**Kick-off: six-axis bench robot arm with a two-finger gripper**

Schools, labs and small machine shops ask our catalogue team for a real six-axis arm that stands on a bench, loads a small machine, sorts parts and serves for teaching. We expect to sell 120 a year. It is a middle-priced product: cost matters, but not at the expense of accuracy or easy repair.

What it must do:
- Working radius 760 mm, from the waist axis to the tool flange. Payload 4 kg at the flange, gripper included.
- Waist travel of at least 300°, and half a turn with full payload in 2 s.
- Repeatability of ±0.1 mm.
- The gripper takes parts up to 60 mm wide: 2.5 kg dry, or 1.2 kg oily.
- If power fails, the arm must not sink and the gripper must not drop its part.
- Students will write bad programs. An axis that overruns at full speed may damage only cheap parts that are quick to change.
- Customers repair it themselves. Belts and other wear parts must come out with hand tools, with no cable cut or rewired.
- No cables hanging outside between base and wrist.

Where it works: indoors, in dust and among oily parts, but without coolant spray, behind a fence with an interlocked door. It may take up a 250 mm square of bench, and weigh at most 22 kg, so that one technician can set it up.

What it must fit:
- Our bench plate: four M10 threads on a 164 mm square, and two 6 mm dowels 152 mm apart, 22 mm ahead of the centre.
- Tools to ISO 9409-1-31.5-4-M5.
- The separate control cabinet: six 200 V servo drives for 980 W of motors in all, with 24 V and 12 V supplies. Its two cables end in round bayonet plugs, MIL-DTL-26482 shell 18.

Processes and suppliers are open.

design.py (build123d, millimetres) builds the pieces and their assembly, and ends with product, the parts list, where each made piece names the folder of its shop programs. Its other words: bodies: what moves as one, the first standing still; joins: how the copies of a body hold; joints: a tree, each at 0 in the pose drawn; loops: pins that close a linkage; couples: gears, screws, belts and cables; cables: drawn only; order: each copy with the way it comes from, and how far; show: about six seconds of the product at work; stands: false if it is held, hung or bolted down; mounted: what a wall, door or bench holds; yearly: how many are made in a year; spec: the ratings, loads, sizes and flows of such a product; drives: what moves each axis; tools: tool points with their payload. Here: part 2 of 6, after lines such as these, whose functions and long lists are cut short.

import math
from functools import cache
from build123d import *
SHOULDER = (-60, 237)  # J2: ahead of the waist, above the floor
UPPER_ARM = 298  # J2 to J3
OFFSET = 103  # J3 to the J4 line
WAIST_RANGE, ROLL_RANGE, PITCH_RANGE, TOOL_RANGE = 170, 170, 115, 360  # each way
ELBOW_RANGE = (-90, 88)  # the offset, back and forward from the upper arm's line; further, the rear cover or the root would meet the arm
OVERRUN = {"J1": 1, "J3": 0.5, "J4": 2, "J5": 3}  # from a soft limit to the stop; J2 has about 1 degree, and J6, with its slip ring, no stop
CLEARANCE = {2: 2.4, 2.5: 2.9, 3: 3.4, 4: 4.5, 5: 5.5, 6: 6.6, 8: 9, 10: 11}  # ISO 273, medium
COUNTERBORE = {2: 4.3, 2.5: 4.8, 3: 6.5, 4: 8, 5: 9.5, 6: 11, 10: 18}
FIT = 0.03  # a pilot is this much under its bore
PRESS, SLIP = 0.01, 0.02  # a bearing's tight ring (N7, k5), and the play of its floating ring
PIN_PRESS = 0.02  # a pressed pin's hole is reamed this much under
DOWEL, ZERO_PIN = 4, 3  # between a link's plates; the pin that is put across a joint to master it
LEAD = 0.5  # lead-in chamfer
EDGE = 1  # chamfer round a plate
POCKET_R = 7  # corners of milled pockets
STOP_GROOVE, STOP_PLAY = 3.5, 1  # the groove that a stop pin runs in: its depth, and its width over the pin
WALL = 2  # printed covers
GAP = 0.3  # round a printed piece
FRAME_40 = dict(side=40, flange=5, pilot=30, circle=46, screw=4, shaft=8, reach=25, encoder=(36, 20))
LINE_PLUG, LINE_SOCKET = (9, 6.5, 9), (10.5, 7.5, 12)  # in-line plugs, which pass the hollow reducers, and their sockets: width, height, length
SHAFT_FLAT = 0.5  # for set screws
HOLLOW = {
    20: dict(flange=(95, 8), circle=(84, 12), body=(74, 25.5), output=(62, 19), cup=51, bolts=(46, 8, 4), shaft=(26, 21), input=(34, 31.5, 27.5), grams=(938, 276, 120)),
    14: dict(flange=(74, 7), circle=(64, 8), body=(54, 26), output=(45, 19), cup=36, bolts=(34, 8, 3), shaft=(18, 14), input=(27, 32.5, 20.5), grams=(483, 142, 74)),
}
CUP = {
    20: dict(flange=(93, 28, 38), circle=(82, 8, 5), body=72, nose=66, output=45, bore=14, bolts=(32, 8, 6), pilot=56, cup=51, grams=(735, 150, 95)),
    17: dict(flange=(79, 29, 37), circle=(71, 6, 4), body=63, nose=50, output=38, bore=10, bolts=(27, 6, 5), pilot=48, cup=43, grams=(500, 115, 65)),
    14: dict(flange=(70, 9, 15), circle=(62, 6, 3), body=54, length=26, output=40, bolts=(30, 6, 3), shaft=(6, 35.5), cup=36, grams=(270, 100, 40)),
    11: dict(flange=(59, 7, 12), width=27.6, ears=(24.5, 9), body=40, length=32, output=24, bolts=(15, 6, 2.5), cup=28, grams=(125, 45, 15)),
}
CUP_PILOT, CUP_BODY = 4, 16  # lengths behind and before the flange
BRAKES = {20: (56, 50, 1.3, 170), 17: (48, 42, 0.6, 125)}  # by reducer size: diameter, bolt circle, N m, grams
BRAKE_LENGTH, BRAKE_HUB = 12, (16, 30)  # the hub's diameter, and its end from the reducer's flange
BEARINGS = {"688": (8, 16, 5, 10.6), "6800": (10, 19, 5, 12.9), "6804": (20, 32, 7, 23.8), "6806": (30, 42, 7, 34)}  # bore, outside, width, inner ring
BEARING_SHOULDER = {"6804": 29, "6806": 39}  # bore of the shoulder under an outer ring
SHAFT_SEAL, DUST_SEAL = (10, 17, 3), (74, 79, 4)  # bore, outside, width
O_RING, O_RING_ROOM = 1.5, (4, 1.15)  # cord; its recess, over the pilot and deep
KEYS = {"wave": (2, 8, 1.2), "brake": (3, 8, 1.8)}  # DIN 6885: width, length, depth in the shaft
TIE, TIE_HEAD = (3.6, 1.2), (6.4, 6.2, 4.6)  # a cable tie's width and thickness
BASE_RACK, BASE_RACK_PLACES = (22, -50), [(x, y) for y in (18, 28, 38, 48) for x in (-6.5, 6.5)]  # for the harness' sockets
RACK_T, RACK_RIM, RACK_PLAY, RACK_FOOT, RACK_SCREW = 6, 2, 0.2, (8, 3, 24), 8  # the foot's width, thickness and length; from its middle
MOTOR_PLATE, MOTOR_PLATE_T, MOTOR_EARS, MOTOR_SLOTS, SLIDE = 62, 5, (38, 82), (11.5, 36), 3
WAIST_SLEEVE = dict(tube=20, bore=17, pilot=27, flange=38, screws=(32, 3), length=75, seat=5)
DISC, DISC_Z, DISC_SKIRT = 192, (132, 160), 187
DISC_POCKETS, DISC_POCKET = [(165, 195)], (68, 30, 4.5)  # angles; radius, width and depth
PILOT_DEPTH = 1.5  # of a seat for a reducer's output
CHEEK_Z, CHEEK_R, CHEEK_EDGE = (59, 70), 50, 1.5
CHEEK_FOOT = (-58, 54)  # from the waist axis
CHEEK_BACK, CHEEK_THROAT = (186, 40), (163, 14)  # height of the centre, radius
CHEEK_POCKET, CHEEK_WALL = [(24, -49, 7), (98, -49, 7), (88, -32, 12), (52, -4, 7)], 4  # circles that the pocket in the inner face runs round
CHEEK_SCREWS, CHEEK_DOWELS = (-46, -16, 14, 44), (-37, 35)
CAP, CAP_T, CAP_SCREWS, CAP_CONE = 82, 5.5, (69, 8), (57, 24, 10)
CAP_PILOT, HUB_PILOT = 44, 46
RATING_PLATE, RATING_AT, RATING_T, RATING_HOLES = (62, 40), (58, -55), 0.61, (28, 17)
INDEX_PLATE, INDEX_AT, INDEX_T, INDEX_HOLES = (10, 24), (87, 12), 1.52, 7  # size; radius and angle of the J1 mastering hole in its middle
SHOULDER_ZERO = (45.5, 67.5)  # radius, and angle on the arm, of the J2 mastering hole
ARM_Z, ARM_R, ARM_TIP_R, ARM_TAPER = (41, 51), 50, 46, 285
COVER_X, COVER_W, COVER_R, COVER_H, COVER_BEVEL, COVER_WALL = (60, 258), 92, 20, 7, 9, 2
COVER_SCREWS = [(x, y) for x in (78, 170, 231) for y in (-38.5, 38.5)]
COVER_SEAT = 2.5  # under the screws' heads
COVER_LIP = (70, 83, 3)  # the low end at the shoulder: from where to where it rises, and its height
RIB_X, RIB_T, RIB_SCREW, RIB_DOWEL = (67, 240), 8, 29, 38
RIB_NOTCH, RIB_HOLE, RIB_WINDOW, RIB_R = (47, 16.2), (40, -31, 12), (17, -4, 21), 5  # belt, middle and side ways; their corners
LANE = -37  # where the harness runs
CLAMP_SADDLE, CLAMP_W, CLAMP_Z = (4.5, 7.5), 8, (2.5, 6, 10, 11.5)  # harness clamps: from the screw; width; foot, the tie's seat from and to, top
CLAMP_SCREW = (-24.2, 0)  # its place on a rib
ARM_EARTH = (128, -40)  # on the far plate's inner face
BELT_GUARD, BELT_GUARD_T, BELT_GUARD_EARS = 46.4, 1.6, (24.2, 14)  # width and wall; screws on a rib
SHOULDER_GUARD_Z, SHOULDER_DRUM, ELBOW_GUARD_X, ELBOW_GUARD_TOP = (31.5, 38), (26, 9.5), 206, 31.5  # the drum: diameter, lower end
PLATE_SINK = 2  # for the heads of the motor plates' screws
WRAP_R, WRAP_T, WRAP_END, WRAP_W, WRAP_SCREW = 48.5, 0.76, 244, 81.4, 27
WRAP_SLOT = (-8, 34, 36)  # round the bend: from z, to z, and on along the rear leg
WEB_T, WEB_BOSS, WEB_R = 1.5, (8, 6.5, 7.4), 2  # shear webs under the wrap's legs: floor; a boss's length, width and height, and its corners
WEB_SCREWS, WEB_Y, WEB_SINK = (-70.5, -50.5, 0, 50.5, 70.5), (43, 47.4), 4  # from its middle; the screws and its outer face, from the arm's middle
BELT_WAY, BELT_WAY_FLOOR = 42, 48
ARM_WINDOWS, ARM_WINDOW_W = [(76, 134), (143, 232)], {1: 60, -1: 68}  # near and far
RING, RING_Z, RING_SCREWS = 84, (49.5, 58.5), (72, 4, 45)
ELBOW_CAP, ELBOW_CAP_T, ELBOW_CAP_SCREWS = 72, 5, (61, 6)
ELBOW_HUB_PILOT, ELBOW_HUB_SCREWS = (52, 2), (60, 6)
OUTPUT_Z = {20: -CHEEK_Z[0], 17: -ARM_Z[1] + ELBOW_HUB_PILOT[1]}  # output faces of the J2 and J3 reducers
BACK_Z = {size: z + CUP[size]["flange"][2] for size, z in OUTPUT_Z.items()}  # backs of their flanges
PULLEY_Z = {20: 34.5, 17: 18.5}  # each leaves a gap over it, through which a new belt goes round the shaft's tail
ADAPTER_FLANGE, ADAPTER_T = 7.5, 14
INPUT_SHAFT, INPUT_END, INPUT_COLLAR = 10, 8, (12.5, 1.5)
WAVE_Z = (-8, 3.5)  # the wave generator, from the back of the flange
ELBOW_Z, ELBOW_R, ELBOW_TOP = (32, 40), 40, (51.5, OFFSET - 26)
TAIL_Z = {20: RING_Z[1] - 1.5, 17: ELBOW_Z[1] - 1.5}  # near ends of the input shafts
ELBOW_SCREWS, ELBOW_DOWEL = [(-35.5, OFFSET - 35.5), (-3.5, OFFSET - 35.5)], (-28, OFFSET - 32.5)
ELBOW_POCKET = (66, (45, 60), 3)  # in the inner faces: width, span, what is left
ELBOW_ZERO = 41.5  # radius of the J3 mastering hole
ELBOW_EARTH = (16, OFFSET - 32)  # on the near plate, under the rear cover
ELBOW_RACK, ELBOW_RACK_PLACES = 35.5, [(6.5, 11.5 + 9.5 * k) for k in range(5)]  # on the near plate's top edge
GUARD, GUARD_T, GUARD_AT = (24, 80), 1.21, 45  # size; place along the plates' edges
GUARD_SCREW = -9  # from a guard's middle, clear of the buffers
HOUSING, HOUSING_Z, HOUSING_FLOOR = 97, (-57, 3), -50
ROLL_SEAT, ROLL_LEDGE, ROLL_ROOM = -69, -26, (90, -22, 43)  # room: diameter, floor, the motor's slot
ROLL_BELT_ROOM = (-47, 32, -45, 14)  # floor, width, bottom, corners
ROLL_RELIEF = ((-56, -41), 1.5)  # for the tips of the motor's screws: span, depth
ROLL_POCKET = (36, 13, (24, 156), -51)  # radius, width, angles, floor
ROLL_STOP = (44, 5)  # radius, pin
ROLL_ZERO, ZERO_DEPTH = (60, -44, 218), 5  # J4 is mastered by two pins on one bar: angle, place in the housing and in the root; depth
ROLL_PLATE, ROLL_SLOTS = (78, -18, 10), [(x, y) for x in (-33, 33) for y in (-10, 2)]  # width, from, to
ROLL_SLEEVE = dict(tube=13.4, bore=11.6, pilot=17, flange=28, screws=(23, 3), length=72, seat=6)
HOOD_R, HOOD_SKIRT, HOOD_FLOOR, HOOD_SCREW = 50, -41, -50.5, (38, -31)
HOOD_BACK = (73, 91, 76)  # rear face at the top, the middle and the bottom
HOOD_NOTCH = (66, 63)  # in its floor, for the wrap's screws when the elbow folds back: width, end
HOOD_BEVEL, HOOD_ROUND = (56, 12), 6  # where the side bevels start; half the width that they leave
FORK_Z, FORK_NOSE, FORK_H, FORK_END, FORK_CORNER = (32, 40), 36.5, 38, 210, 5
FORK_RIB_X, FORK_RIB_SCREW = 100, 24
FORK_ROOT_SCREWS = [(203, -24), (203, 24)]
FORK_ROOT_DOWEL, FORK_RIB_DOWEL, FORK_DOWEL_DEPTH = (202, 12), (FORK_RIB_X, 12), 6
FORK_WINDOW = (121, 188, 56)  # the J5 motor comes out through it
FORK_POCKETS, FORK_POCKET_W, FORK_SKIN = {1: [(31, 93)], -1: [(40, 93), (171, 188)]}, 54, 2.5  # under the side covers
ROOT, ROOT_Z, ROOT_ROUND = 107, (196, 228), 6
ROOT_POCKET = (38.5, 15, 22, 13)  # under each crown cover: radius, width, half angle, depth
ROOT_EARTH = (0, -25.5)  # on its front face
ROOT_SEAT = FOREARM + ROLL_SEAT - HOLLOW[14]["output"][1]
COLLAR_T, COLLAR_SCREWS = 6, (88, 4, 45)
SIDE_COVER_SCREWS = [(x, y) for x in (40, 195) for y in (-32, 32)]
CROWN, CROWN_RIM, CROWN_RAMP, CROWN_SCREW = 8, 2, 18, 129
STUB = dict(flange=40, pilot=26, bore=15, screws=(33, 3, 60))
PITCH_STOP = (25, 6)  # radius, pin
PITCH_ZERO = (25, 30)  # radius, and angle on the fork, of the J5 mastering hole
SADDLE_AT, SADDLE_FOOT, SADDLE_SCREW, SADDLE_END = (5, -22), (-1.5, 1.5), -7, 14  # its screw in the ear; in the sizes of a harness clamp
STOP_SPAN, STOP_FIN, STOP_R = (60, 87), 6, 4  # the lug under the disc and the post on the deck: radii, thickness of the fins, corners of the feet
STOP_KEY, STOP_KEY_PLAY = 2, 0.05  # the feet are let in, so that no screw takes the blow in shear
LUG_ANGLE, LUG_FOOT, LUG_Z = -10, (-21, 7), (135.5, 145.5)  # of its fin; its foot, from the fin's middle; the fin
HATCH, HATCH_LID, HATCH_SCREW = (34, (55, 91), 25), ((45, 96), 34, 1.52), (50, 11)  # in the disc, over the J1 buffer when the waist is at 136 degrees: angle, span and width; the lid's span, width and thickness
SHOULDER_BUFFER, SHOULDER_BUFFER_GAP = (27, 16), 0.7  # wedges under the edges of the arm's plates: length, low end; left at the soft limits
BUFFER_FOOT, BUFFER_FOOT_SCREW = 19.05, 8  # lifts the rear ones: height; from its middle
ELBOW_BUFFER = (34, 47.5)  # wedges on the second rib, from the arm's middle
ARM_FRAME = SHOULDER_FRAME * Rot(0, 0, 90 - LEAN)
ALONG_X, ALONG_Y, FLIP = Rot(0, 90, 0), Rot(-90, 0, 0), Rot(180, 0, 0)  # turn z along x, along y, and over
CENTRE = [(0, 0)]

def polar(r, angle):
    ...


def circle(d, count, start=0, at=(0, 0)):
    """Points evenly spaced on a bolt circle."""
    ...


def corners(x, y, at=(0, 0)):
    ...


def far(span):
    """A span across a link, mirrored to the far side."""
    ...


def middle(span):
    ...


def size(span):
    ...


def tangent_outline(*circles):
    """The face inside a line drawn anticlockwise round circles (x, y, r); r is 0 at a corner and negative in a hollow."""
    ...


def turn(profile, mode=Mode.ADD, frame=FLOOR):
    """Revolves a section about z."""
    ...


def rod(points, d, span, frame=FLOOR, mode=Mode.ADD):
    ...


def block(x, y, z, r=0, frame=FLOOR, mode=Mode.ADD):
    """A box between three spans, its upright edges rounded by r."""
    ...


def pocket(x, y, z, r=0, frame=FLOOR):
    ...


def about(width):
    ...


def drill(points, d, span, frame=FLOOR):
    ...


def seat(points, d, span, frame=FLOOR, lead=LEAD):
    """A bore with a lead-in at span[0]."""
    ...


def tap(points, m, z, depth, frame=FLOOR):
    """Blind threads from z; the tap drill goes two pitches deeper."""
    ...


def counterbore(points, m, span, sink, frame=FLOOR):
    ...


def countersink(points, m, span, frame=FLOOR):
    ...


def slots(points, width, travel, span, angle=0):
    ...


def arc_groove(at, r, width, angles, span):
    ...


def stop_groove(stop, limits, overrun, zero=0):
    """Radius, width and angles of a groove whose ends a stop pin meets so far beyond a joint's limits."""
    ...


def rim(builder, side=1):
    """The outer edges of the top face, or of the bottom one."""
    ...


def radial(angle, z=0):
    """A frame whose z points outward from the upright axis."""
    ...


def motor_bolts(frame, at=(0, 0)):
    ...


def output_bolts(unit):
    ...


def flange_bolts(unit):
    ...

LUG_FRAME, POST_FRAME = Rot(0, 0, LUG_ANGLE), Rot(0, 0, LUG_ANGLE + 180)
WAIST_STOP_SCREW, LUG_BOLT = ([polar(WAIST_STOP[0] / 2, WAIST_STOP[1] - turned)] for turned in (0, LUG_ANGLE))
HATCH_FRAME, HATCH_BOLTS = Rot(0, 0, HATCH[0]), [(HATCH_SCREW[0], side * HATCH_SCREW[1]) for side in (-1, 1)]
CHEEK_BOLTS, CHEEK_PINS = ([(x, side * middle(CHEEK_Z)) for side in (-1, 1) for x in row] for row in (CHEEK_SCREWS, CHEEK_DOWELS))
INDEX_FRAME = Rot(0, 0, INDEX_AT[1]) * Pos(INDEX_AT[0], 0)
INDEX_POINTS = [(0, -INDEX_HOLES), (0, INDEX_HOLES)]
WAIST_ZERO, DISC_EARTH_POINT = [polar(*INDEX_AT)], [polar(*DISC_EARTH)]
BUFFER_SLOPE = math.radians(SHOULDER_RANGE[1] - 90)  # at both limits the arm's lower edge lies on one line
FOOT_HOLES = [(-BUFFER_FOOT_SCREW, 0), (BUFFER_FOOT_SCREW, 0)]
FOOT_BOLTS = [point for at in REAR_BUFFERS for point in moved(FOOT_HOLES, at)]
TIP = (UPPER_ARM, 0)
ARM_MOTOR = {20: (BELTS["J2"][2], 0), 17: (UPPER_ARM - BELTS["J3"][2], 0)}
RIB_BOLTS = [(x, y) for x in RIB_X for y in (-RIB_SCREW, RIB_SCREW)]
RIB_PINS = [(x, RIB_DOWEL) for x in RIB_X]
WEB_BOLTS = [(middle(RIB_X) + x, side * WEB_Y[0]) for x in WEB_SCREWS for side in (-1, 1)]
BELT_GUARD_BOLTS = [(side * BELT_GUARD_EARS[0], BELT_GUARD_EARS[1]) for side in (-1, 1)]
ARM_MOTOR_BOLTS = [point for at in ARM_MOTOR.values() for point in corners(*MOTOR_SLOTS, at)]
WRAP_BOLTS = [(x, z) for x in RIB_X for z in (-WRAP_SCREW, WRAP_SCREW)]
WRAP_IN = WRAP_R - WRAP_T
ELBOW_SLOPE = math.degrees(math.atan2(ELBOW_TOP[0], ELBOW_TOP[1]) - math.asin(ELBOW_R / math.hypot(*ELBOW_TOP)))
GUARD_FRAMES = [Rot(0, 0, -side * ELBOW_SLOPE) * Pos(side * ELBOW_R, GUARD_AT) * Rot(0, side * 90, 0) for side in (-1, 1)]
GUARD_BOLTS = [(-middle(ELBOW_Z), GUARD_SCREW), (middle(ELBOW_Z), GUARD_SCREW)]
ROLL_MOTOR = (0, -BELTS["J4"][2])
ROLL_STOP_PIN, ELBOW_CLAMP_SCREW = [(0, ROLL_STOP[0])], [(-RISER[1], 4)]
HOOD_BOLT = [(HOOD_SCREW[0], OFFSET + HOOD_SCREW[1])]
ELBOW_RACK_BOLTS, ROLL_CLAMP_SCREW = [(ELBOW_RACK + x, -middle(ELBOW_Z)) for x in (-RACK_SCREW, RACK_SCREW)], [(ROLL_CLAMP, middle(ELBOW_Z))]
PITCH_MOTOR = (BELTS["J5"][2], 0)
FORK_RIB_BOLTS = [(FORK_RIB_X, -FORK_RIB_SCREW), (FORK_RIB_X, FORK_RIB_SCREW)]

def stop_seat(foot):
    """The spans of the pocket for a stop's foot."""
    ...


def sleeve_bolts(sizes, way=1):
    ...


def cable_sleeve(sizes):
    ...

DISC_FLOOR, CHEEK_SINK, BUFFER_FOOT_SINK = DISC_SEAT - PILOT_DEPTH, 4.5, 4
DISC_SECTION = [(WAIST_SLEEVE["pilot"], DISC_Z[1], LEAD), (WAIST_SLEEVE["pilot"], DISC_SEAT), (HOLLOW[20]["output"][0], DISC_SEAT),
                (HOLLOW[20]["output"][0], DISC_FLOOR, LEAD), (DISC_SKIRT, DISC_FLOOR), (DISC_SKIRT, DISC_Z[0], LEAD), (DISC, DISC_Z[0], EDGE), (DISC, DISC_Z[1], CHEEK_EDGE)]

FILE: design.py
def make_turret_disc():
    through = (DISC_FLOOR, DISC_Z[1])
    with BuildPart() as disc:
        turn(DISC_SECTION)
        for angles in DISC_POCKETS:
            arc_groove((0, 0), *DISC_POCKET[:2], angles, (DISC_FLOOR, DISC_FLOOR + DISC_POCKET[2]))
        drill(output_bolts(HOLLOW[20]), CLEARANCE[4], through)
        counterbore(CHEEK_BOLTS, 6, through, CHEEK_SINK)
        drill(CHEEK_PINS, 5 - PIN_PRESS, through)
        pocket(*stop_seat(LUG_FOOT), (DISC_FLOOR, DISC_FLOOR + STOP_KEY), STOP_R, LUG_FRAME)
        drill(WAIST_STOP_SCREW, CLEARANCE[8], through)
        counterbore(FOOT_BOLTS, 4, through, BUFFER_FOOT_SINK)
        drill(sleeve_bolts(WAIST_SLEEVE), 3, through)
        drill(INDEX_POINTS, 3, through, INDEX_FRAME)
        pocket(HATCH[1], about(HATCH[2]), through, STOP_R, HATCH_FRAME)
        drill(HATCH_BOLTS, 3, through, HATCH_FRAME)
        drill(WAIST_ZERO, ZERO_PIN, through)
        drill(DISC_EARTH_POINT, 4, through)
    return disc.part


LUG_FOOT_Z = (LUG_Z[1], DISC_FLOOR + STOP_KEY)


def make_stop_lug():
    with BuildPart() as lug:
        block(STOP_SPAN, LUG_FOOT, LUG_FOOT_Z, STOP_R)
        block(STOP_SPAN, about(STOP_FIN), LUG_Z)
        drill(LUG_BOLT, 8, LUG_FOOT_Z)
    return lug.part


def wedge(length, heights, thickness):
    """A buffer that stands on y = 0."""
    with BuildPart() as buffer:
        with BuildSketch():
            Polygon((-length / 2, 0), (length / 2, 0), (length / 2, heights[1]), (-length / 2, heights[0]), align=None)
        extrude(amount=thickness)
    return buffer.part


def make_shoulder_buffer():
    length, low = SHOULDER_BUFFER
    return wedge(length, (low, low + length * math.tan(BUFFER_SLOPE)), size(ARM_Z))


BUFFER_FOOT_W = 12.7


def make_buffer_foot():
    with BuildPart() as foot:
        block(about(SHOULDER_BUFFER[0]), about(BUFFER_FOOT_W), (0, BUFFER_FOOT))
        tap(FOOT_HOLES, 4, 0, 10)
    return foot.part


CHEEK_SOLE = DISC_Z[1] - SHOULDER[1]


def cheek(side):
    """What both cheeks share; side is 1 for the near one."""
    x, y = SHOULDER
    span = CHEEK_Z if side > 0 else far(CHEEK_Z)
    front, rear = (foot - x for foot in CHEEK_FOOT)
    with BuildPart() as plate:
        with BuildSketch(Plane.XY.offset(span[0])):
            add(tangent_outline((front, CHEEK_SOLE, 0), (rear, CHEEK_SOLE, 0), (rear - CHEEK_BACK[1], CHEEK_BACK[0] - y, CHEEK_BACK[1]),
                                (0, 0, CHEEK_R), (front - CHEEK_THROAT[1], CHEEK_THROAT[0] - y, -CHEEK_THROAT[1])))
        extrude(amount=size(span))
        chamfer(rim(plate, side).filter_by_position(Axis.Y, CHEEK_SOLE + 1, CHEEK_R + 1), CHEEK_EDGE)
        with BuildSketch(Plane.XY.offset(side * CHEEK_Z[0])):
            add(tangent_outline(*CHEEK_POCKET))
        extrude(amount=side * (size(CHEEK_Z) - CHEEK_WALL), mode=Mode.SUBTRACT)
        tap([(at - x, -middle(span)) for at in CHEEK_SCREWS], 6, CHEEK_SOLE, 14, ALONG_Y)
        drill([(at - x, -middle(span)) for at in CHEEK_DOWELS], 5, (CHEEK_SOLE, CHEEK_SOLE + 10), ALONG_Y)
    return plate.part


def make_near_cheek():
    through = CHEEK_Z[::-1]
    with BuildPart() as plate:
        add(cheek(1))
        seat(CENTRE, CAP_PILOT, through)
        drill(circle(*CAP_SCREWS), 3, through)
        tap(corners(*RATING_HOLES, RATING_AT), 2, CHEEK_Z[1], -4.5)
    return plate.part


def make_far_cheek():
    through = far(CHEEK_Z)
    with BuildPart() as plate:
        add(cheek(-1))
        seat(CENTRE, HUB_PILOT, through)
        drill(circle(*CAP_SCREWS), 4, through)
        drill([polar(SHOULDER_ZERO[0], SHOULDER_ZERO[1] + 90)], ZERO_PIN, through)
    return plate.part


def stub_section(tail, top, root, fit=-SLIP):
    """The inner end of a cap: a stub for the link's 6806 bearing, bored for the input shaft's 688; top is the first one's face."""
    small, large = BEARINGS["688"], BEARINGS["6806"]
    end = top - large[2]
    return [(0, tail + 2), (small[1] - 3, tail + 2), (small[1] - 3, tail), (small[1] - PRESS, tail), (small[1] - PRESS, end, LEAD),
            (large[0] + fit, end, LEAD), (large[0] + fit, root)]


CAP_TOP = CHEEK_Z[1] + CAP_T
SHOULDER_CAP_SECTION = [*stub_section(TAIL_Z[20], RING_Z[1], CHEEK_Z[0]), (CAP_PILOT - FIT, CHEEK_Z[0], LEAD), (CAP_PILOT - FIT, CHEEK_Z[1]),
                        (CAP, CHEEK_Z[1]), (CAP, CAP_TOP, CHEEK_EDGE), (CAP_CONE[0], CAP_TOP), (CAP_CONE[1], CAP_TOP + CAP_CONE[2]), (0, CAP_TOP + CAP_CONE[2])]
CAP_SINK = 3.2


def make_shoulder_cap():
    with BuildPart() as cap:
        turn(SHOULDER_CAP_SECTION)
        counterbore(circle(*CAP_SCREWS), 3, (CAP_TOP, CHEEK_Z[1]), CAP_SINK)
    return cap.part


def hub_section(d, thickness, pilot, depth, unit):
    """A far cap; z = 0 lies on the plate, and the pilot and the reducer's spigot point up."""
    spigot = unit["bore"] - FIT
    return [(0, -thickness), (d, -thickness, CHEEK_EDGE), (d, 0), (pilot - FIT, 0), (pilot - FIT, depth, LEAD), (spigot, depth), (spigot, depth + 3, LEAD), (0, depth + 3)]


HUB_T = 7
SHOULDER_HUB_SECTION = hub_section(CAP, HUB_T, HUB_PILOT, size(CHEEK_Z), CUP[20])


def make_shoulder_hub():
    with BuildPart() as hub:
        turn(SHOULDER_HUB_SECTION)
        counterbore(circle(*CAP_SCREWS), 4, (-HUB_T, 0), 4)
        counterbore(output_bolts(CUP[20]), 6, (-HUB_T, size(CHEEK_Z)), 6)
    return hub.part


def flat_sheet(outline, thickness, holes, m):
    with BuildPart() as sheet:
        block(about(outline[0]), about(outline[1]), (0, thickness), 2)
        drill(holes, CLEARANCE[m], (0, thickness))
    return sheet.part


def make_rating_plate():
    return flat_sheet(RATING_PLATE, RATING_T, corners(*RATING_HOLES), 2)


def make_index_plate():
    return flat_sheet(INDEX_PLATE, INDEX_T, INDEX_POINTS + CENTRE, 3)


def make_hatch_lid():
    """Drawn from the waist axis; its outer end follows the disc's edge."""
    reach, width, thickness = HATCH_LID
    with BuildPart() as lid:
        block(reach, about(width), (0, thickness), 2)
        rod(CENTRE, DISC - 2 * CHEEK_EDGE, (0, thickness), mode=Mode.INTERSECT)
        drill(HATCH_BOLTS, CLEARANCE[3], (0, thickness))
    return lid.part


# ================================================================ Upper arm

RIB_SINK, RIB_DOWEL_DEPTH = 5.2, 8


def arm_plate(side):
    """What both plates share; side is 1 for the near one."""
    span = ARM_Z if side > 0 else far(ARM_Z)
    with BuildPart() as plate:
        with BuildSketch(Plane.XY.offset(span[0])):
            add(tangent_outline((0, 0, ARM_R), (ARM_TAPER, 0, ARM_R), (*TIP, ARM_TIP_R), (ARM_TAPER, 0, ARM_R)))
        extrude(amount=size(span))
        chamfer(rim(plate, side), CHEEK_EDGE)
        for window in ARM_WINDOWS:
            pocket(window, about(ARM_WINDOW_W[side]), span, 12)
        counterbore(RIB_BOLTS, 5, span[::-side], RIB_SINK)
        drill(RIB_PINS, DOWEL, span)
        drill(WEB_BOLTS, CLEARANCE[3], span)
        drill(WEB_BOLTS, 6, (side * ARM_Z[1], side * (ARM_Z[1] - WEB_SINK)))
        drill(COVER_SCREWS, 3, span)
    return plate.part


def make_near_arm_plate():
    through = ARM_Z[::-1]
    with BuildPart() as plate:
        add(arm_plate(1))
        seat([(0, 0), TIP], CAP_PILOT, through)
        pocket((0, ARM_MOTOR[20][0]), about(BELT_WAY), (ARM_Z[0], BELT_WAY_FLOOR))
        drill(circle(*RING_SCREWS), 4, through)
        slots(ARM_MOTOR_BOLTS, CLEARANCE[4], SLIDE, through)
        slots(ARM_MOTOR_BOLTS, COUNTERBORE[4], SLIDE, (ARM_Z[1] - PLATE_SINK, ARM_Z[1]))
        drill(circle(*ELBOW_CAP_SCREWS, at=TIP), 3, through)
    return plate.part


def make_far_arm_plate():
    through = far(ARM_Z)
    with BuildPart() as plate:
        add(arm_plate(-1))
        seat(CENTRE, CUP[20]["body"], through[::-1])
        seat([TIP], ELBOW_HUB_PILOT[0], through)
        drill(flange_bolts(CUP[20]), 5, through)
        drill(circle(*ELBOW_HUB_SCREWS, at=TIP) + [ARM_EARTH], 4, through)
        drill([polar(*SHOULDER_ZERO), (UPPER_ARM + ELBOW_ZERO, 0)], ZERO_PIN, through)
    return plate.part


def make_arm_rib():
    """Drawn flat: x across the arm's width, y from plate to plate."""
    through = about(RIB_T)
    with BuildPart() as rib:
        block(about(2 * WRAP_IN), about(2 * ARM_Z[0]), through)
        pocket(about(RIB_NOTCH[0]), (RIB_NOTCH[1], ARM_Z[1]), through, RIB_R)
        pocket(about(RIB_HOLE[0]), RIB_HOLE[1:], through, RIB_R)
        drill([CLAMP_SCREW] + BELT_GUARD_BOLTS, 3, through)
        for side in (-1, 1):
            pocket([side * LANE + x for x in about(RIB_WINDOW[0])], RIB_WINDOW[1:], through, 3.5)
            tap([(-RIB_SCREW, 0), (RIB_SCREW, 0)], 5, side * ARM_Z[0], -side * 13, ALONG_Y)
            drill([(RIB_DOWEL, 0)], DOWEL - PIN_PRESS, (side * ARM_Z[0], side * (ARM_Z[0] - RIB_DOWEL_DEPTH - 1)), ALONG_Y)
            tap([(0, -WRAP_SCREW), (0, WRAP_SCREW)], 3, side * WRAP_IN, -side * 8, ALONG_X)
    return rib.part


WEB_X, WEB_HOLES = about(size(RIB_X) - RIB_T - GAP), [(x, -size(WEB_Y)) for x in WEB_SCREWS]


def make_arm_web():
    """Two of them, screwed between the plates, close the arm into a box, so that it doesn't twist; the wrap is only a cover. Drawn flat: y from plate to plate."""
    length, width, height = WEB_BOSS
    with BuildPart() as web:
        block(WEB_X, about(2 * ARM_Z[0]), (0, WEB_T))
        with BuildSketch() as bosses:
            with Locations(*[(x, side * (ARM_Z[0] - width / 2)) for x in WEB_SCREWS for side in (-1, 1)]):
                Rectangle(length, width)
            fillet(bosses.vertices().filter_by_position(Axis.Y, 1 - ARM_Z[0], ARM_Z[0] - 1), WEB_R)
        extrude(amount=height)
        for side in (-1, 1):
            drill(WEB_HOLES, 3, (side * ARM_Z[0], side * (ARM_Z[0] - width)), ALONG_Y)
    return web.part


def elbow_buffer(limit):
    """An elbow guard meets it squarely, over the edge of an elbow plate."""
    slope = math.radians(abs(limit) + OVERRUN["J3"] + ELBOW_SLOPE - 90)
    return wedge(size(ELBOW_BUFFER), [UPPER_ARM - RIB_FACES[1] - (ELBOW_R + GUARD_T + y * math.sin(slope)) / math.cos(slope) for y in ELBOW_BUFFER[::-1]], size(ELBOW_Z))


def make_front_elbow_buffer():
    return elbow_buffer(ELBOW_RANGE[1])


def make_rear_elbow_buffer():
    return elbow_buffer(ELBOW_RANGE[0])


def make_harness_clamp():
    """A saddle on a foot: a cable tie, drawn tight round it and the bundle, takes the pull of a joint's loop off the plugs."""
    foot, _, lip, top = CLAMP_Z
    with BuildPart() as clamp:
        with BuildSketch():
            add(tangent_outline((0, 0, CLAMP_W / 2), (CLAMP_SADDLE[1], -CLAMP_W / 2, 0), (CLAMP_SADDLE[1], CLAMP_W / 2, 0)))
        extrude(amount=foot)
        block(CLAMP_SADDLE, about(CLAMP_W), (0, top), 1)
        block((CLAMP_SADDLE[0] - TIE[1], CLAMP_SADDLE[1]), about(CLAMP_W), (lip, top), 1)
        drill(CENTRE, CLEARANCE[3], (0, foot))
    return clamp.part


def make_harness_saddle():
    """The clamp on the wrist, which lies flat: a bridge with the same seat for a tie."""
    _, start, lip, _ = CLAMP_Z
    with BuildPart() as saddle:
        block((SADDLE_FOOT[0], CLAMP_SADDLE[1]), about(CLAMP_W), (0, SADDLE_END), 1)
        pocket((SADDLE_FOOT[0], CLAMP_SADDLE[0] + 1), about(CLAMP_W), (start - GAP, lip + GAP))
        block(CLAMP_SADDLE, about(CLAMP_W), (0, SADDLE_END), 1)
        block((-start + GAP, CLAMP_W / 2 - SADDLE_SCREW), about(CLAMP_W), SADDLE_FOOT, 2, ALONG_X)
        drill([(-SADDLE_SCREW, 0)], CLEARANCE[3], SADDLE_FOOT, ALONG_X)
    return saddle.part


def rack(places):
    """Holds in-line sockets side by side, and stands on y = 0."""
    (width, height), (foot, thickness, length) = (side + RACK_PLAY for side in LINE_SOCKET[:2]), RACK_FOOT
    xs, ys = ((min(row) - side / 2 - RACK_RIM, max(row) + side / 2 + RACK_RIM) for row, side in zip(zip(*places), (width, height)))
    with BuildPart() as holder:
        block(xs, ys, about(RACK_T), 2)
        block(about(foot), (0, middle(ys)), about(RACK_T))
        block(about(foot), about(length), (0, thickness), 2, ALONG_Y)
        for x, y in places:
            pocket([x + side for side in about(width)], [y + side for side in about(height)], about(RACK_T))
        drill([(0, -RACK_SCREW), (0, RACK_SCREW)], CLEARANCE[3], (0, thickness), ALONG_Y)
    return holder.part


def make_base_rack():
    return rack(BASE_RACK_PLACES)


def make_elbow_rack():
    return rack(ELBOW_RACK_PLACES)


RIB_FACES = (RIB_X[0] - RIB_T / 2, RIB_X[1] + RIB_T / 2)  # toward the shoulder and toward the elbow
ACROSS_ARM = Location(Plane.YZ)  # takes points as (y, z)
GUARD_FLANGE = (56, 2, 3)  # width, thickness, corners
KEY_HOLE = 7  # the way to a pulley's set screw


def make_j2_belt_guard():
    """A tray under the belt, and a drum round the shaft for the harness to loop on."""
    (floor, top), wall, end, (width, thickness, corner) = SHOULDER_GUARD_Z, BELT_GUARD_T, RIB_FACES[0], GUARD_FLANGE
    half, face = BELT_GUARD / 2, (end - thickness, end)
    with BuildPart() as guard:
        with BuildSketch(Plane.XY.offset(floor)):
            add(tangent_outline((0, 0, half), (end, -half, 0), (end, half, 0)))
        extrude(amount=top - floor)
        block(about(width), (BELT_GUARD_EARS[1] - 4, top), face, corner, ACROSS_ARM)
        with BuildSketch(Plane.XY.offset(floor + thickness)):
            add(tangent_outline((0, 0, half - wall), (end, wall - half, 0), (end, half - wall, 0)))
        extrude(amount=top - floor, mode=Mode.SUBTRACT)
        rod(CENTRE, SHOULDER_DRUM[0], (SHOULDER_DRUM[1], floor))
        drill(CENTRE, SHOULDER_DRUM[0] - 2 * wall, (SHOULDER_DRUM[1], top))
        drill(BELT_GUARD_BOLTS, CLEARANCE[3], face, ACROSS_ARM)
    return guard.part


def make_j3_belt_guard():
    """A channel round the belt and the input pulley, a liner for the rib's hole, through which the elbow's loop slides, and wings that shut its side ways to a finger."""
    wall, (width, thickness, corner), (hole, low, high) = BELT_GUARD_T, GUARD_FLANGE, RIB_HOLE
    floor, run, face = RIB_NOTCH[1] + GAP / 2, (ELBOW_GUARD_X, UPPER_ARM), (RIB_FACES[1], RIB_FACES[1] + thickness)
    liner = (RIB_FACES[1] - RIB_T - 1, face[1])
    with BuildPart() as guard:
        block(about(width), (low - thickness, floor + RIB_R), face, corner, ACROSS_ARM)
        block(about(RIB_WINDOW[0] - 2 * LANE + wall), (RIB_WINDOW[1] - wall, floor + RIB_R), (face[0], face[0] + wall), corner, ACROSS_ARM)
        block(about(hole - 2 * GAP), (low + GAP, high - GAP), liner, RIB_R, ACROSS_ARM)
        pocket(about(hole - 2 * (GAP + wall)), (low + GAP + wall, high - GAP - wall), liner, RIB_R - wall, ACROSS_ARM)
        ends = guard.faces().sort_by(Axis.X)
        fillet(ends[0].inner_wires()[0].edges() + ends[-1].inner_wires()[0].edges(), 1)
        block(about(BELT_GUARD), (floor, ARM_Z[0]), run, RIB_R, ACROSS_ARM)
        pocket(about(BELT_GUARD - 2 * wall), (floor + wall, ARM_Z[0]), run, RIB_R - wall, ACROSS_ARM)
        pocket(run, about(BELT_GUARD), (ELBOW_GUARD_TOP, ARM_Z[0]))
        revolve(split(guard.faces().sort_by(Axis.X)[-1], Plane.XZ, mode=Mode.PRIVATE).faces(), Axis(Vector(TIP), (0, 0, 1)), 180)
        drill([TIP], BRAKE_HUB[0] + 3, (floor, floor + wall))
        for angle in SET_SCREW_ANGLES:
            drill(CENTRE, KEY_HOLE, (0, BELT_GUARD), ARM_FRAME.inverse() * INPUT_WHEEL["J3"] * radial(angle))
        drill(BELT_GUARD_BOLTS, CLEARANCE[3], face, ACROSS_ARM)
    return guard.part


def slot_band(radii, grown=0, mode=Mode.ADD):
    """What lies between two radii over the wrap's slot, and so much more all round."""
    low, high, leg = WRAP_SLOT
    with BuildSketch(Plane.XY.offset(low - grown)) as band:
        add(tangent_outline((0, 0, radii[1]), (leg + grown, -radii[1], 0), (leg + grown, radii[1], 0)))
        add(tangent_outline((0, 0, radii[0]), (leg + ARM_R, -radii[0], 0), (leg + ARM_R, radii[0], 0)), mode=Mode.SUBTRACT)
        with Locations((grown, 0)):
            Rectangle(2 * ARM_R, 2 * ARM_R, align=(Align.MIN, Align.MIN), mode=Mode.SUBTRACT)
    extrude(band.sketch, high - low + 2 * grown, mode=mode)


def make_arm_wrap():
    with BuildPart() as wrap:
        with BuildSketch(Plane.XY.offset(-WRAP_W / 2)):
            add(tangent_outline((0, 0, WRAP_R), (WRAP_END, -WRAP_R, 0), (WRAP_END, WRAP_R, 0)))
            add(tangent_outline((0, 0, WRAP_IN), (WRAP_END + 1, -WRAP_IN, 0), (WRAP_END + 1, WRAP_IN, 0)), mode=Mode.SUBTRACT)
        extrude(amount=WRAP_W)
        slot_band((WRAP_IN - 1, WRAP_R + 1), mode=Mode.SUBTRACT)
        drill(WRAP_BOLTS, CLEARANCE[3], about(2 * ARM_R), ALONG_Y)
    return wrap.part


def arm_cover_body(inset):
    with BuildPart() as body:
        block((COVER_X[0] + inset, COVER_X[1] - inset), about(COVER_W - 2 * inset), (-inset, COVER_H - inset), COVER_R - inset)
        top = body.faces().sort_by(Axis.Z)[-1]
        chamfer(top.edges(), COVER_BEVEL - inset * 0.8, (COVER_BEVEL - inset * 0.8) / 2, reference=top)
        if not inset:
            fillet(rim(body), 12)
        with BuildSketch(Plane.XZ):
            start, end, lip = COVER_LIP
            Polygon((0, lip - inset), (start + inset / 6, lip - inset), (end + inset / 6, COVER_H - inset), (end, 2 * COVER_H), (0, 2 * COVER_H), align=None)
        extrude(amount=COVER_W, both=True, mode=Mode.SUBTRACT)
    return body.part


def make_arm_cover():
    with BuildPart() as room:
        add(arm_cover_body(COVER_WALL))
        drill(COVER_SCREWS, 10, (-COVER_H, COVER_H))
    with BuildPart() as cover:
        add(arm_cover_body(0))
        add(room.part, mode=Mode.SUBTRACT)
        drill(COVER_SCREWS, CLEARANCE[3], (0, COVER_H))
        drill(COVER_SCREWS, 6, (COVER_SEAT, COVER_H))
    return cover.part


RING_SEAT, RING_SINK = RING_Z[1] - BEARINGS["6806"][2], 4.2
BEARING_RING_SECTION = [(BEARING_SHOULDER["6806"], RING_Z[0]), (CAP_PILOT - FIT, RING_Z[0], LEAD), (CAP_PILOT - FIT, ARM_Z[1]), (RING, ARM_Z[1]), (RING, RING_Z[1], LEAD),
                        (BEARINGS["6806"][1] - PRESS, RING_Z[1], LEAD), (BEARINGS["6806"][1] - PRESS, RING_SEAT), (BEARING_SHOULDER["6806"], RING_SEAT)]


def make_bearing_ring():
    with BuildPart() as ring:
        turn(BEARING_RING_SECTION)
        counterbore(circle(*RING_SCREWS), 4, (RING_Z[1], ARM_Z[1]), RING_SINK)
    return ring.part


SPACER_RING_Z = {20: (-ARM_Z[0], OUTPUT_Z[20] + CUP[20]["flange"][1]), 17: (-ELBOW_Z[0], OUTPUT_Z[17] + CUP[17]["flange"][1])}


def spacer_ring_section(unit):
    (low, high), bore, outside = SPACER_RING_Z[unit], CUP[unit]["body"], CUP[unit]["flange"][0]
    return [(bore, low, LEAD), (outside, low, LEAD), (outside, high, LEAD), (bore, high, LEAD)]


def spacer_ring(unit):
    with BuildPart() as ring:
        turn(spacer_ring_section(unit))
        drill(flange_bolts(CUP[unit]), CLEARANCE[CUP[unit]["circle"][2]], SPACER_RING_Z[unit])
    return ring.part


def make_shoulder_spacer_ring():
    return spacer_ring(20)


def make_elbow_spacer_ring():
    return spacer_ring(17)


ADAPTER_BEARING = ADAPTER_T - BEARINGS["6800"][2]
ADAPTER_SEAL = ADAPTER_BEARING - 1


def adapter_section(unit):
    """Closes a cup reducer, and carries the input shaft's seal and bearing and the brake; z = 0 lies on the reducer's flange."""
    pilot, outside, boss, bore = CUP[unit]["pilot"], CUP[unit]["flange"][0], BRAKES[unit][0], BEARINGS["6800"][1] - PRESS
    floor = CUP_PILOT + 0.2
    return [(pilot + O_RING_ROOM[0], 0), (outside, 0, LEAD), (outside, ADAPTER_FLANGE, LEAD), (boss + 4, ADAPTER_FLANGE), (boss + 4, ADAPTER_T, LEAD),
            (bore, ADAPTER_T, LEAD), (bore, ADAPTER_BEARING), (15.5, ADAPTER_BEARING), (15.5, ADAPTER_SEAL), (SHAFT_SEAL[1], ADAPTER_SEAL), (SHAFT_SEAL[1], floor, LEAD),
            (pilot, floor), (pilot, O_RING_ROOM[1], 0.3), (pilot + O_RING_ROOM[0], O_RING_ROOM[1])]


def brake_bolts(unit):
    return circle(BRAKES[unit][1], 3, 90)


def adapter(unit):
    with BuildPart() as flange:
        turn(adapter_section(unit))
        drill(flange_bolts(CUP[unit]), CLEARANCE[CUP[unit]["circle"][2]], (0, ADAPTER_FLANGE))
        tap(brake_bolts(unit), 3, ADAPTER_T, -5.5)
    return flange.part


def make_shoulder_adapter():
    return adapter(20)


def make_elbow_adapter():
    return adapter(17)


def input_shaft_section(unit, stock=0):
    """z = 0 lies on the reducer's flange. stock is left for grinding on the lands of the wave generator, the seal and the bearings; the tail floats in its bearing."""
    tail = TAIL_Z[unit] - BACK_Z[unit]
    neck, start, collar = tail - BEARINGS["688"][2] - GAP, WAVE_Z[0] + 0.3, ADAPTER_T + INPUT_COLLAR[1]
    land, end = INPUT_SHAFT + PRESS + stock, INPUT_END - SLIP + stock
    return [(0, start), (end, start, 0.3 + stock / 2), (end, WAVE_Z[1]), (land, WAVE_Z[1], LEAD + stock / 2), (land, ADAPTER_T), (INPUT_COLLAR[0], ADAPTER_T),
            (INPUT_COLLAR[0], collar), (INPUT_SHAFT, collar), (INPUT_SHAFT, neck, 0.3), (end, neck), (end, tail, 0.3 + stock / 2), (0, tail)]


def input_flat(unit):
    """For the pulley's set screw."""
    return PULLEY_Z[unit] - BACK_Z[unit] + 0.5, PULLEY_Z[unit] - BACK_Z[unit] + 11


KEY_SEATS = {name: ALONG_X * Pos(-z, 0, d / 2 - KEYS[name][2])
             for name, d, z in (("wave", INPUT_END, middle(WAVE_Z)), ("brake", INPUT_SHAFT, middle((ADAPTER_T + INPUT_COLLAR[1], ADAPTER_T + BRAKE_LENGTH))))}


def input_shaft(unit):
    with BuildPart() as shaft:
        turn(input_shaft_section(unit))
        pocket((INPUT_SHAFT / 2 - SHAFT_FLAT, INPUT_SHAFT), about(INPUT_SHAFT), input_flat(unit))
        for name, (width, length, _) in KEYS.items():
            with BuildSketch(Plane(KEY_SEATS[name])):
                SlotOverall(length, width)
            extrude(amount=width, mode=Mode.SUBTRACT)
        tap(CENTRE, 3, WAVE_Z[0] + 0.3, 8)
    return shaft.part


def make_shoulder_shaft():
    return input_shaft(20)


def make_elbow_shaft():
    return input_shaft(17)


ELBOW_CAP_TOP = ARM_Z[1] + ELBOW_CAP_T

# Both bearings come out with the cap, and leave a bore through which the J3 pulley and its belt are changed.
ELBOW_CAP_SECTION = [*stub_section(TAIL_Z[17], ELBOW_Z[1], ELBOW_Z[1], PRESS), (BEARINGS["6806"][3] - 0.5, ELBOW_Z[1]), (BEARINGS["6806"][3] - 0.5, ARM_Z[0]),
                     (CAP_PILOT - FIT, ARM_Z[0], LEAD), (CAP_PILOT - FIT, ARM_Z[1]),
                     (ELBOW_CAP, ARM_Z[1]), (ELBOW_CAP, ELBOW_CAP_TOP, EDGE), (0, ELBOW_CAP_TOP)]


def make_elbow_cap():
    with BuildPart() as cap:
        turn(ELBOW_CAP_SECTION)
        counterbore(circle(*ELBOW_CAP_SCREWS), 3, (ELBOW_CAP_TOP, ARM_Z[1]), CAP_SINK)
    return cap.part


ELBOW_HUB_SECTION = hub_section(ELBOW_CAP + 2, HUB_T, *ELBOW_HUB_PILOT, CUP[17])


def make_elbow_hub():
    with BuildPart() as hub:
        turn(ELBOW_HUB_SECTION)
        counterbore(circle(*ELBOW_HUB_SCREWS), 4, (-HUB_T, 0), 4)
        counterbore(output_bolts(CUP[17]), 5, (-HUB_T, ELBOW_HUB_PILOT[1]), 5)
    return hub.part


# ================================================================ Elbow

SIDE_SINK, HOOD_SINK, FORK_RIB_SINK = 4.5, 5, 4
ROLL_TRACK = stop_groove(ROLL_STOP, about(2 * ROLL_RANGE), OVERRUN["J4"], 90)


def elbow_plate(side):
    """What both plates share; side is 1 for the near one."""
    span = ELBOW_Z if side > 0 else far(ELBOW_Z)
    with BuildPart() as plate:
        with BuildSketch(Plane.XY.offset(span[0])):
            add(tangent_outline((0, 0, ELBOW_R), (*ELBOW_TOP, 0), (-ELBOW_TOP[0], ELBOW_TOP[1], 0)))
        extrude(amount=size(span))
        chamfer(rim(plate, side), LEAD)
        pocket(about(ELBOW_POCKET[0]), ELBOW_POCKET[1], (side * ELBOW_Z[0], side * (ELBOW_Z[1] - ELBOW_POCKET[2])), POCKET_R)
        counterbore(ELBOW_SCREWS, 5, span[::-side], SIDE_SINK)
        drill([ELBOW_DOWEL] + HOOD_BOLT, 3, span)
        for way, frame in zip((1, -1), GUARD_FRAMES):
            tap([(way * middle(span), GUARD_SCREW)], 3, 0, -6, frame)
    return plate.part


def make_near_elbow_plate():
    with BuildPart() as plate:
        add(elbow_plate(1))
        seat(CENTRE, BEARINGS["6806"][1] + SLIP, ELBOW_Z[::-1])
        drill([ELBOW_EARTH], 4, ELBOW_Z)
        tap(ELBOW_RACK_BOLTS, 3, ELBOW_TOP[1], -6, ALONG_Y)
    return plate.part


def make_far_elbow_plate():
    through = far(ELBOW_Z)
    with BuildPart() as plate:
        add(elbow_plate(-1))
        seat(CENTRE, CUP[17]["body"], through[::-1])
        drill(flange_bolts(CUP[17]), 4, through)
        drill([(0, ELBOW_ZERO)], ZERO_PIN, through)
        tap(ROLL_CLAMP_SCREW, 3, ELBOW_TOP[1], -9, ALONG_Y)
    return plate.part


def make_elbow_guard():
    return flat_sheet(GUARD[::-1], GUARD_T, GUARD_BOLTS, 3)


def roll_room():
    """The plan of the room for the J4 motor and its plate."""
    with BuildSketch() as room:
        Circle(ROLL_ROOM[0] / 2)
        with Locations((0, ROLL_ROOM[1])):
            Rectangle(HOUSING, HOUSING, align=(Align.CENTER, Align.MAX), mode=Mode.SUBTRACT)
        fillet(room.vertices().group_by(Axis.Y)[0], 6.5)
        Rectangle(ROLL_ROOM[2], 10 - HOUSING_FLOOR, align=(Align.CENTER, Align.MAX))
        fillet(room.vertices().group_by(Axis.Y)[0], 6.5)
    return room.face()


def make_roll_housing():
    unit, rear, plate_top = HOLLOW[14], HOUSING_Z[1], ELBOW_TOP[1] - OFFSET
    with BuildPart() as housing:
        rod(CENTRE, HOUSING, HOUSING_Z)
        pocket(about(HOUSING), (-HOUSING, plate_top), HOUSING_Z)
        block(about(2 * ELBOW_Z[0]), (HOUSING_FLOOR, 0), HOUSING_Z)
        rod(CENTRE, unit["flange"][0], (ROLL_SEAT, rear))
        chamfer(rim(housing, -1), LEAD)
        with BuildSketch(Plane.XY.offset(ROLL_LEDGE)):
            add(roll_room())
        extrude(amount=rear - ROLL_LEDGE, mode=Mode.SUBTRACT)
        seat(CENTRE, unit["body"][0], (ROLL_SEAT, rear))
        pocket(about(ROLL_BELT_ROOM[1]), (ROLL_BELT_ROOM[2], 0), (ROLL_BELT_ROOM[0], rear), ROLL_BELT_ROOM[3])
        pocket(about(ROLL_ROOM[2]), ROLL_RELIEF[0], (ROLL_LEDGE - ROLL_RELIEF[1], ROLL_LEDGE), 6.5)
        arc_groove((0, 0), *ROLL_POCKET[:3], (ROLL_POCKET[3], ROLL_LEDGE))
        arc_groove((0, 0), *ROLL_TRACK, (HOUSING_Z[0], HOUSING_Z[0] + STOP_GROOVE))
        drill(CENTRE, ZERO_PIN, (HOUSING / 2 - ZERO_DEPTH, HOUSING / 2), radial(*ROLL_ZERO[:2]))
        tap(ELBOW_CLAMP_SCREW, 3, HOUSING_FLOOR, 7, ALONG_Y)
        tap(flange_bolts(unit), 3, ROLL_SEAT, 8)
        tap(ROLL_SLOTS, 4, ROLL_LEDGE, -9)
        for side in (-1, 1):
            wall = (side * ELBOW_Z[0], side * (ROLL_BELT_ROOM[1] / 2 - 3))
            drill([(-x, y - OFFSET) for x, y in ELBOW_SCREWS], 5, wall, ALONG_X)
            drill([(-ELBOW_DOWEL[0], ELBOW_DOWEL[1] - OFFSET)], 3 - PIN_PRESS, (wall[0], wall[0] - side * 9), ALONG_X)
    return housing.part


def make_roll_motor_plate():
    through, half = (0, MOTOR_PLATE_T), FRAME_40["side"] / 2 + 0.5
    with BuildPart() as plate:
        with BuildSketch() as plan:
            with Locations((0, middle(ROLL_PLATE[1:]))):
                Rectangle(ROLL_PLATE[0], size(ROLL_PLATE[1:]))
            with Locations(ROLL_MOTOR):
                Rectangle(2 * half, 2 * half)
            fillet(plan.vertices(), 4)
        extrude(amount=MOTOR_PLATE_T)
        pocket(about(18), (-9, ROLL_PLATE[2] + 10), through, 8)  # for the cable sleeve
        seat([ROLL_MOTOR], FRAME_40["pilot"], through[::-1])
        drill(motor_bolts(FRAME_40, ROLL_MOTOR), 4, through)
        slots(ROLL_SLOTS, CLEARANCE[4], SLIDE, through, 90)
    return plate.part


def hood_body(inset):
    r, floor, front = HOOD_R - inset, HOOD_FLOOR + inset, HOUSING_Z[1] - inset
    top, bulge, bottom = (z - inset for z in HOOD_BACK)
    start, flat = HOOD_BEVEL[0] - inset / 2, HOOD_BEVEL[1] - inset / 2
    with BuildPart() as body:
        with BuildSketch(Plane.XY.offset(front)):
            chin = HOOD_R - ELBOW_Z[1] + 2 - inset / 2
            add(tangent_outline((0, 0, r), (-r, floor + chin, 0), (chin - r, floor, 0), (r - chin, floor, 0), (r, floor + chin, 0)))
        extrude(amount=bulge + 1 - front)
        with BuildSketch(Plane.YZ):
            with BuildLine():
                ThreePointArc((r + 1, top), (0, bulge), (floor - 1, bottom))
                Polyline((floor - 1, bottom), (floor - 1, front), (r + 1, front), (r + 1, top))
            make_face()
        extrude(amount=HOOD_R + 1, both=True, mode=Mode.INTERSECT)
        with BuildSketch(Plane.XZ):
            Polygon((r + 1, front), (r + 1, start - 1), (flat, bulge + 3), (-flat, bulge + 3), (-r - 1, start - 1), (-r - 1, front), align=None)
        extrude(amount=HOOD_R + 5, both=True, mode=Mode.INTERSECT)
        fillet([e for e in body.edges() if e.bounding_box().min.Z > start - 2], HOOD_ROUND - inset)
    return body.part


def make_rear_cover():
    plates, reach = ELBOW_Z[1] + 0.1, ELBOW_TOP[0] + 1
    screw = [(-HOOD_SCREW[0], HOOD_SCREW[1])]
    with BuildPart() as room:
        add(hood_body(WALL))
        for side in (-1, 1):
            drill(screw, 11, (side * plates, side * HOOD_R), ALONG_X)
            pocket((side * plates, side * HOOD_R), (HOOD_FLOOR, HOOD_SKIRT + WALL), (0, reach + WALL))
    with BuildPart() as cover:
        add(hood_body(0))
        add(room.part, mode=Mode.SUBTRACT)
        pocket(about(3 * HOOD_R), (-2 * HOOD_R, HOOD_SKIRT), (0, reach - 2))
        pocket(about(HOOD_NOTCH[0]), (-2 * HOOD_R, HOOD_SKIRT), (0, HOOD_NOTCH[1]))
        for side in (-1, 1):
            counterbore(screw, 3, (side * HOOD_R, side * plates), HOOD_SINK, ALONG_X)
    return cover.part


# ================================================================ Forearm

ROOT_BORE, COLLAR_PILOT = HOLLOW[14]["flange"][0] + 2, DUST_SEAL[1] - 0.15
ROOT_SECTION = [(ROLL_SLEEVE["pilot"], ROOT_Z[0], LEAD), (ROOT, ROOT_Z[0], -ROOT_ROUND), (ROOT, ROOT_Z[1], -ROOT_ROUND), (COLLAR_PILOT, ROOT_Z[1]),
                (COLLAR_PILOT, ROOT_Z[1] + 2, 0.3), (ROOT_BORE, ROOT_Z[1] + 2, 0.3), (ROOT_BORE, FORK_END + 2), (HOLLOW[14]["body"][0] + 3, FORK_END + 2),
                (HOLLOW[14]["body"][0] + 3, ROOT_SEAT + PILOT_DEPTH), (HOLLOW[14]["output"][0], ROOT_SEAT + PILOT_DEPTH, LEAD), (HOLLOW[14]["output"][0], ROOT_SEAT),
                (ROLL_SLEEVE["pilot"], ROOT_SEAT)]
FORK_SEAT = ((ROOT_Z[0] - 12, FORK_END + 0.1), about(2 * FORK_H + 0.2))  # for a fork plate's end
ROOT_POCKETS = [(*ROOT_POCKET[:2], (angle - ROOT_POCKET[2], angle + ROOT_POCKET[2])) for angle in (90, 270)]
PITCH_TRACK = stop_groove(PITCH_STOP, about(2 * PITCH_RANGE), OVERRUN["J5"], 180)


def make_forearm_root():
    with BuildPart() as root:
        turn(ROOT_SECTION)
        for side in (-1, 1):
            pocket((side * FORK_Z[1], side * ROOT), about(ROOT), ROOT_Z)
            pocket([-x for x in FORK_SEAT[0]], FORK_SEAT[1], (side * FORK_Z[0], side * ROOT), FORK_CORNER, ALONG_X)
            drill([(-FORK_ROOT_DOWEL[0], FORK_ROOT_DOWEL[1])], DOWEL - PIN_PRESS, (side * FORK_Z[0], side * (FORK_Z[0] - FORK_DOWEL_DEPTH - 1)), ALONG_X)
            tap([(-x, y) for x, y in FORK_ROOT_SCREWS], 5, side * FORK_Z[0], -side * 10, ALONG_X)
        drill(output_bolts(HOLLOW[14]), CLEARANCE[3], (ROOT_Z[0], ROOT_SEAT))
        drill(sleeve_bolts(ROLL_SLEEVE, -1), 3, (ROOT_Z[0], ROOT_SEAT))
        drill([ROOT_EARTH], 4, (ROOT_Z[0], ROOT_SEAT + PILOT_DEPTH))
        for groove in ROOT_POCKETS:
            arc_groove((0, 0), *groove, (ROOT_Z[0], ROOT_Z[0] + ROOT_POCKET[3]))
        drill(CENTRE, ZERO_PIN, (ROOT / 2 - ZERO_DEPTH, ROOT / 2), radial(*ROLL_ZERO[::2]))
        tap(circle(*COLLAR_SCREWS), 3, ROOT_Z[1], -7)
    return root.part


COLLAR_SECTION = [(DUST_SEAL[1], 0, 0.3), (HOUSING, 0, 0.3), (HOUSING, COLLAR_T, 0.3), (DUST_SEAL[1], COLLAR_T, 0.3)]


def make_collar():
    with BuildPart() as collar:
        turn(COLLAR_SECTION)
        countersink(circle(*COLLAR_SCREWS), 3, (COLLAR_T, 0))
        drill(ROLL_STOP_PIN, ROLL_STOP[1] - PIN_PRESS, (0, COLLAR_T))
    return collar.part


def make_roll_sleeve():
    return cable_sleeve(ROLL_SLEEVE)


def fork_outline(inset, end, corner=0):
    h = FORK_H - inset
    return tangent_outline((0, 0, FORK_NOSE - inset), (FORK_RIB_X, 0, h), (end - corner, corner - h, corner), (end - corner, h - corner, corner), (FORK_RIB_X, 0, h))


def fork_plate(side):
    """What both plates share; side is 1 for the near one."""
    span = FORK_Z if side > 0 else far(FORK_Z)
    with BuildPart() as plate:
        with BuildSketch(Plane.XY.offset(span[0])):
            add(fork_outline(0, FORK_END, FORK_CORNER))
        extrude(amount=size(span))
        chamfer(rim(plate, side), LEAD)
        for along in FORK_POCKETS[side]:
            pocket(along, about(FORK_POCKET_W), (side * (FORK_Z[0] + FORK_SKIN), side * FORK_Z[1]), POCKET_R)
        counterbore(FORK_ROOT_SCREWS, 5, span[::-side], SIDE_SINK)
        counterbore(FORK_RIB_BOLTS, 4, span[::-side], FORK_RIB_SINK)
        drill([FORK_ROOT_DOWEL, FORK_RIB_DOWEL], DOWEL, span)
        drill(SIDE_COVER_SCREWS, 3, span)
        for edge in (-1, 1):
            tap([(CROWN_SCREW, -middle(span))], 3, edge * FORK_H, -edge * 7, ALONG_Y)
    return plate.part


def make_near_fork_plate():
    through = FORK_Z[::-1]
    with BuildPart() as plate:
        add(fork_plate(1))
        seat(CENTRE, STUB["pilot"], through)
        drill(circle(*STUB["screws"]), 3, through)
        pocket(FORK_WINDOW[:2], about(FORK_WINDOW[2]), through, 8)
        arc_groove((0, 0), *PITCH_TRACK, (FORK_Z[0], FORK_Z[0] + STOP_GROOVE))
        drill([polar(*PITCH_ZERO)], ZERO_PIN, through)
    return plate.part


def make_far_fork_plate():
    through = far(FORK_Z)
    with BuildPart() as plate:
        add(fork_plate(-1))
        seat(CENTRE, CUP[14]["body"], through[::-1])
        drill(flange_bolts(CUP[14]), 3, through)
        slots([PITCH_MOTOR], FRAME_40["pilot"] + 0.2, SLIDE, through)
        slots(motor_bolts(FRAME_40, PITCH_MOTOR), CLEARANCE[4], SLIDE, through)
    return plate.part


def make_fork_rib():
    """Drawn flat: x from plate to plate, y up."""
    with BuildPart() as rib:
        block(about(2 * FORK_Z[0]), about(2 * FORK_H), about(RIB_T))
        pocket(about(36), about(2 * FORK_H - 12), (WALL - RIB_T / 2, RIB_T / 2), POCKET_R)
        for side in (-1, 1):
            tap([(0, -FORK_RIB_SCREW), (0, FORK_RIB_SCREW)], 4, side * FORK_Z[0], -side * 9.5, ALONG_X)
            drill([(0, FORK_RIB_DOWEL[1])], DOWEL - PIN_PRESS, (side * FORK_Z[0], side * (FORK_Z[0] - FORK_DOWEL_DEPTH - 1)), ALONG_X)
    return rib.part
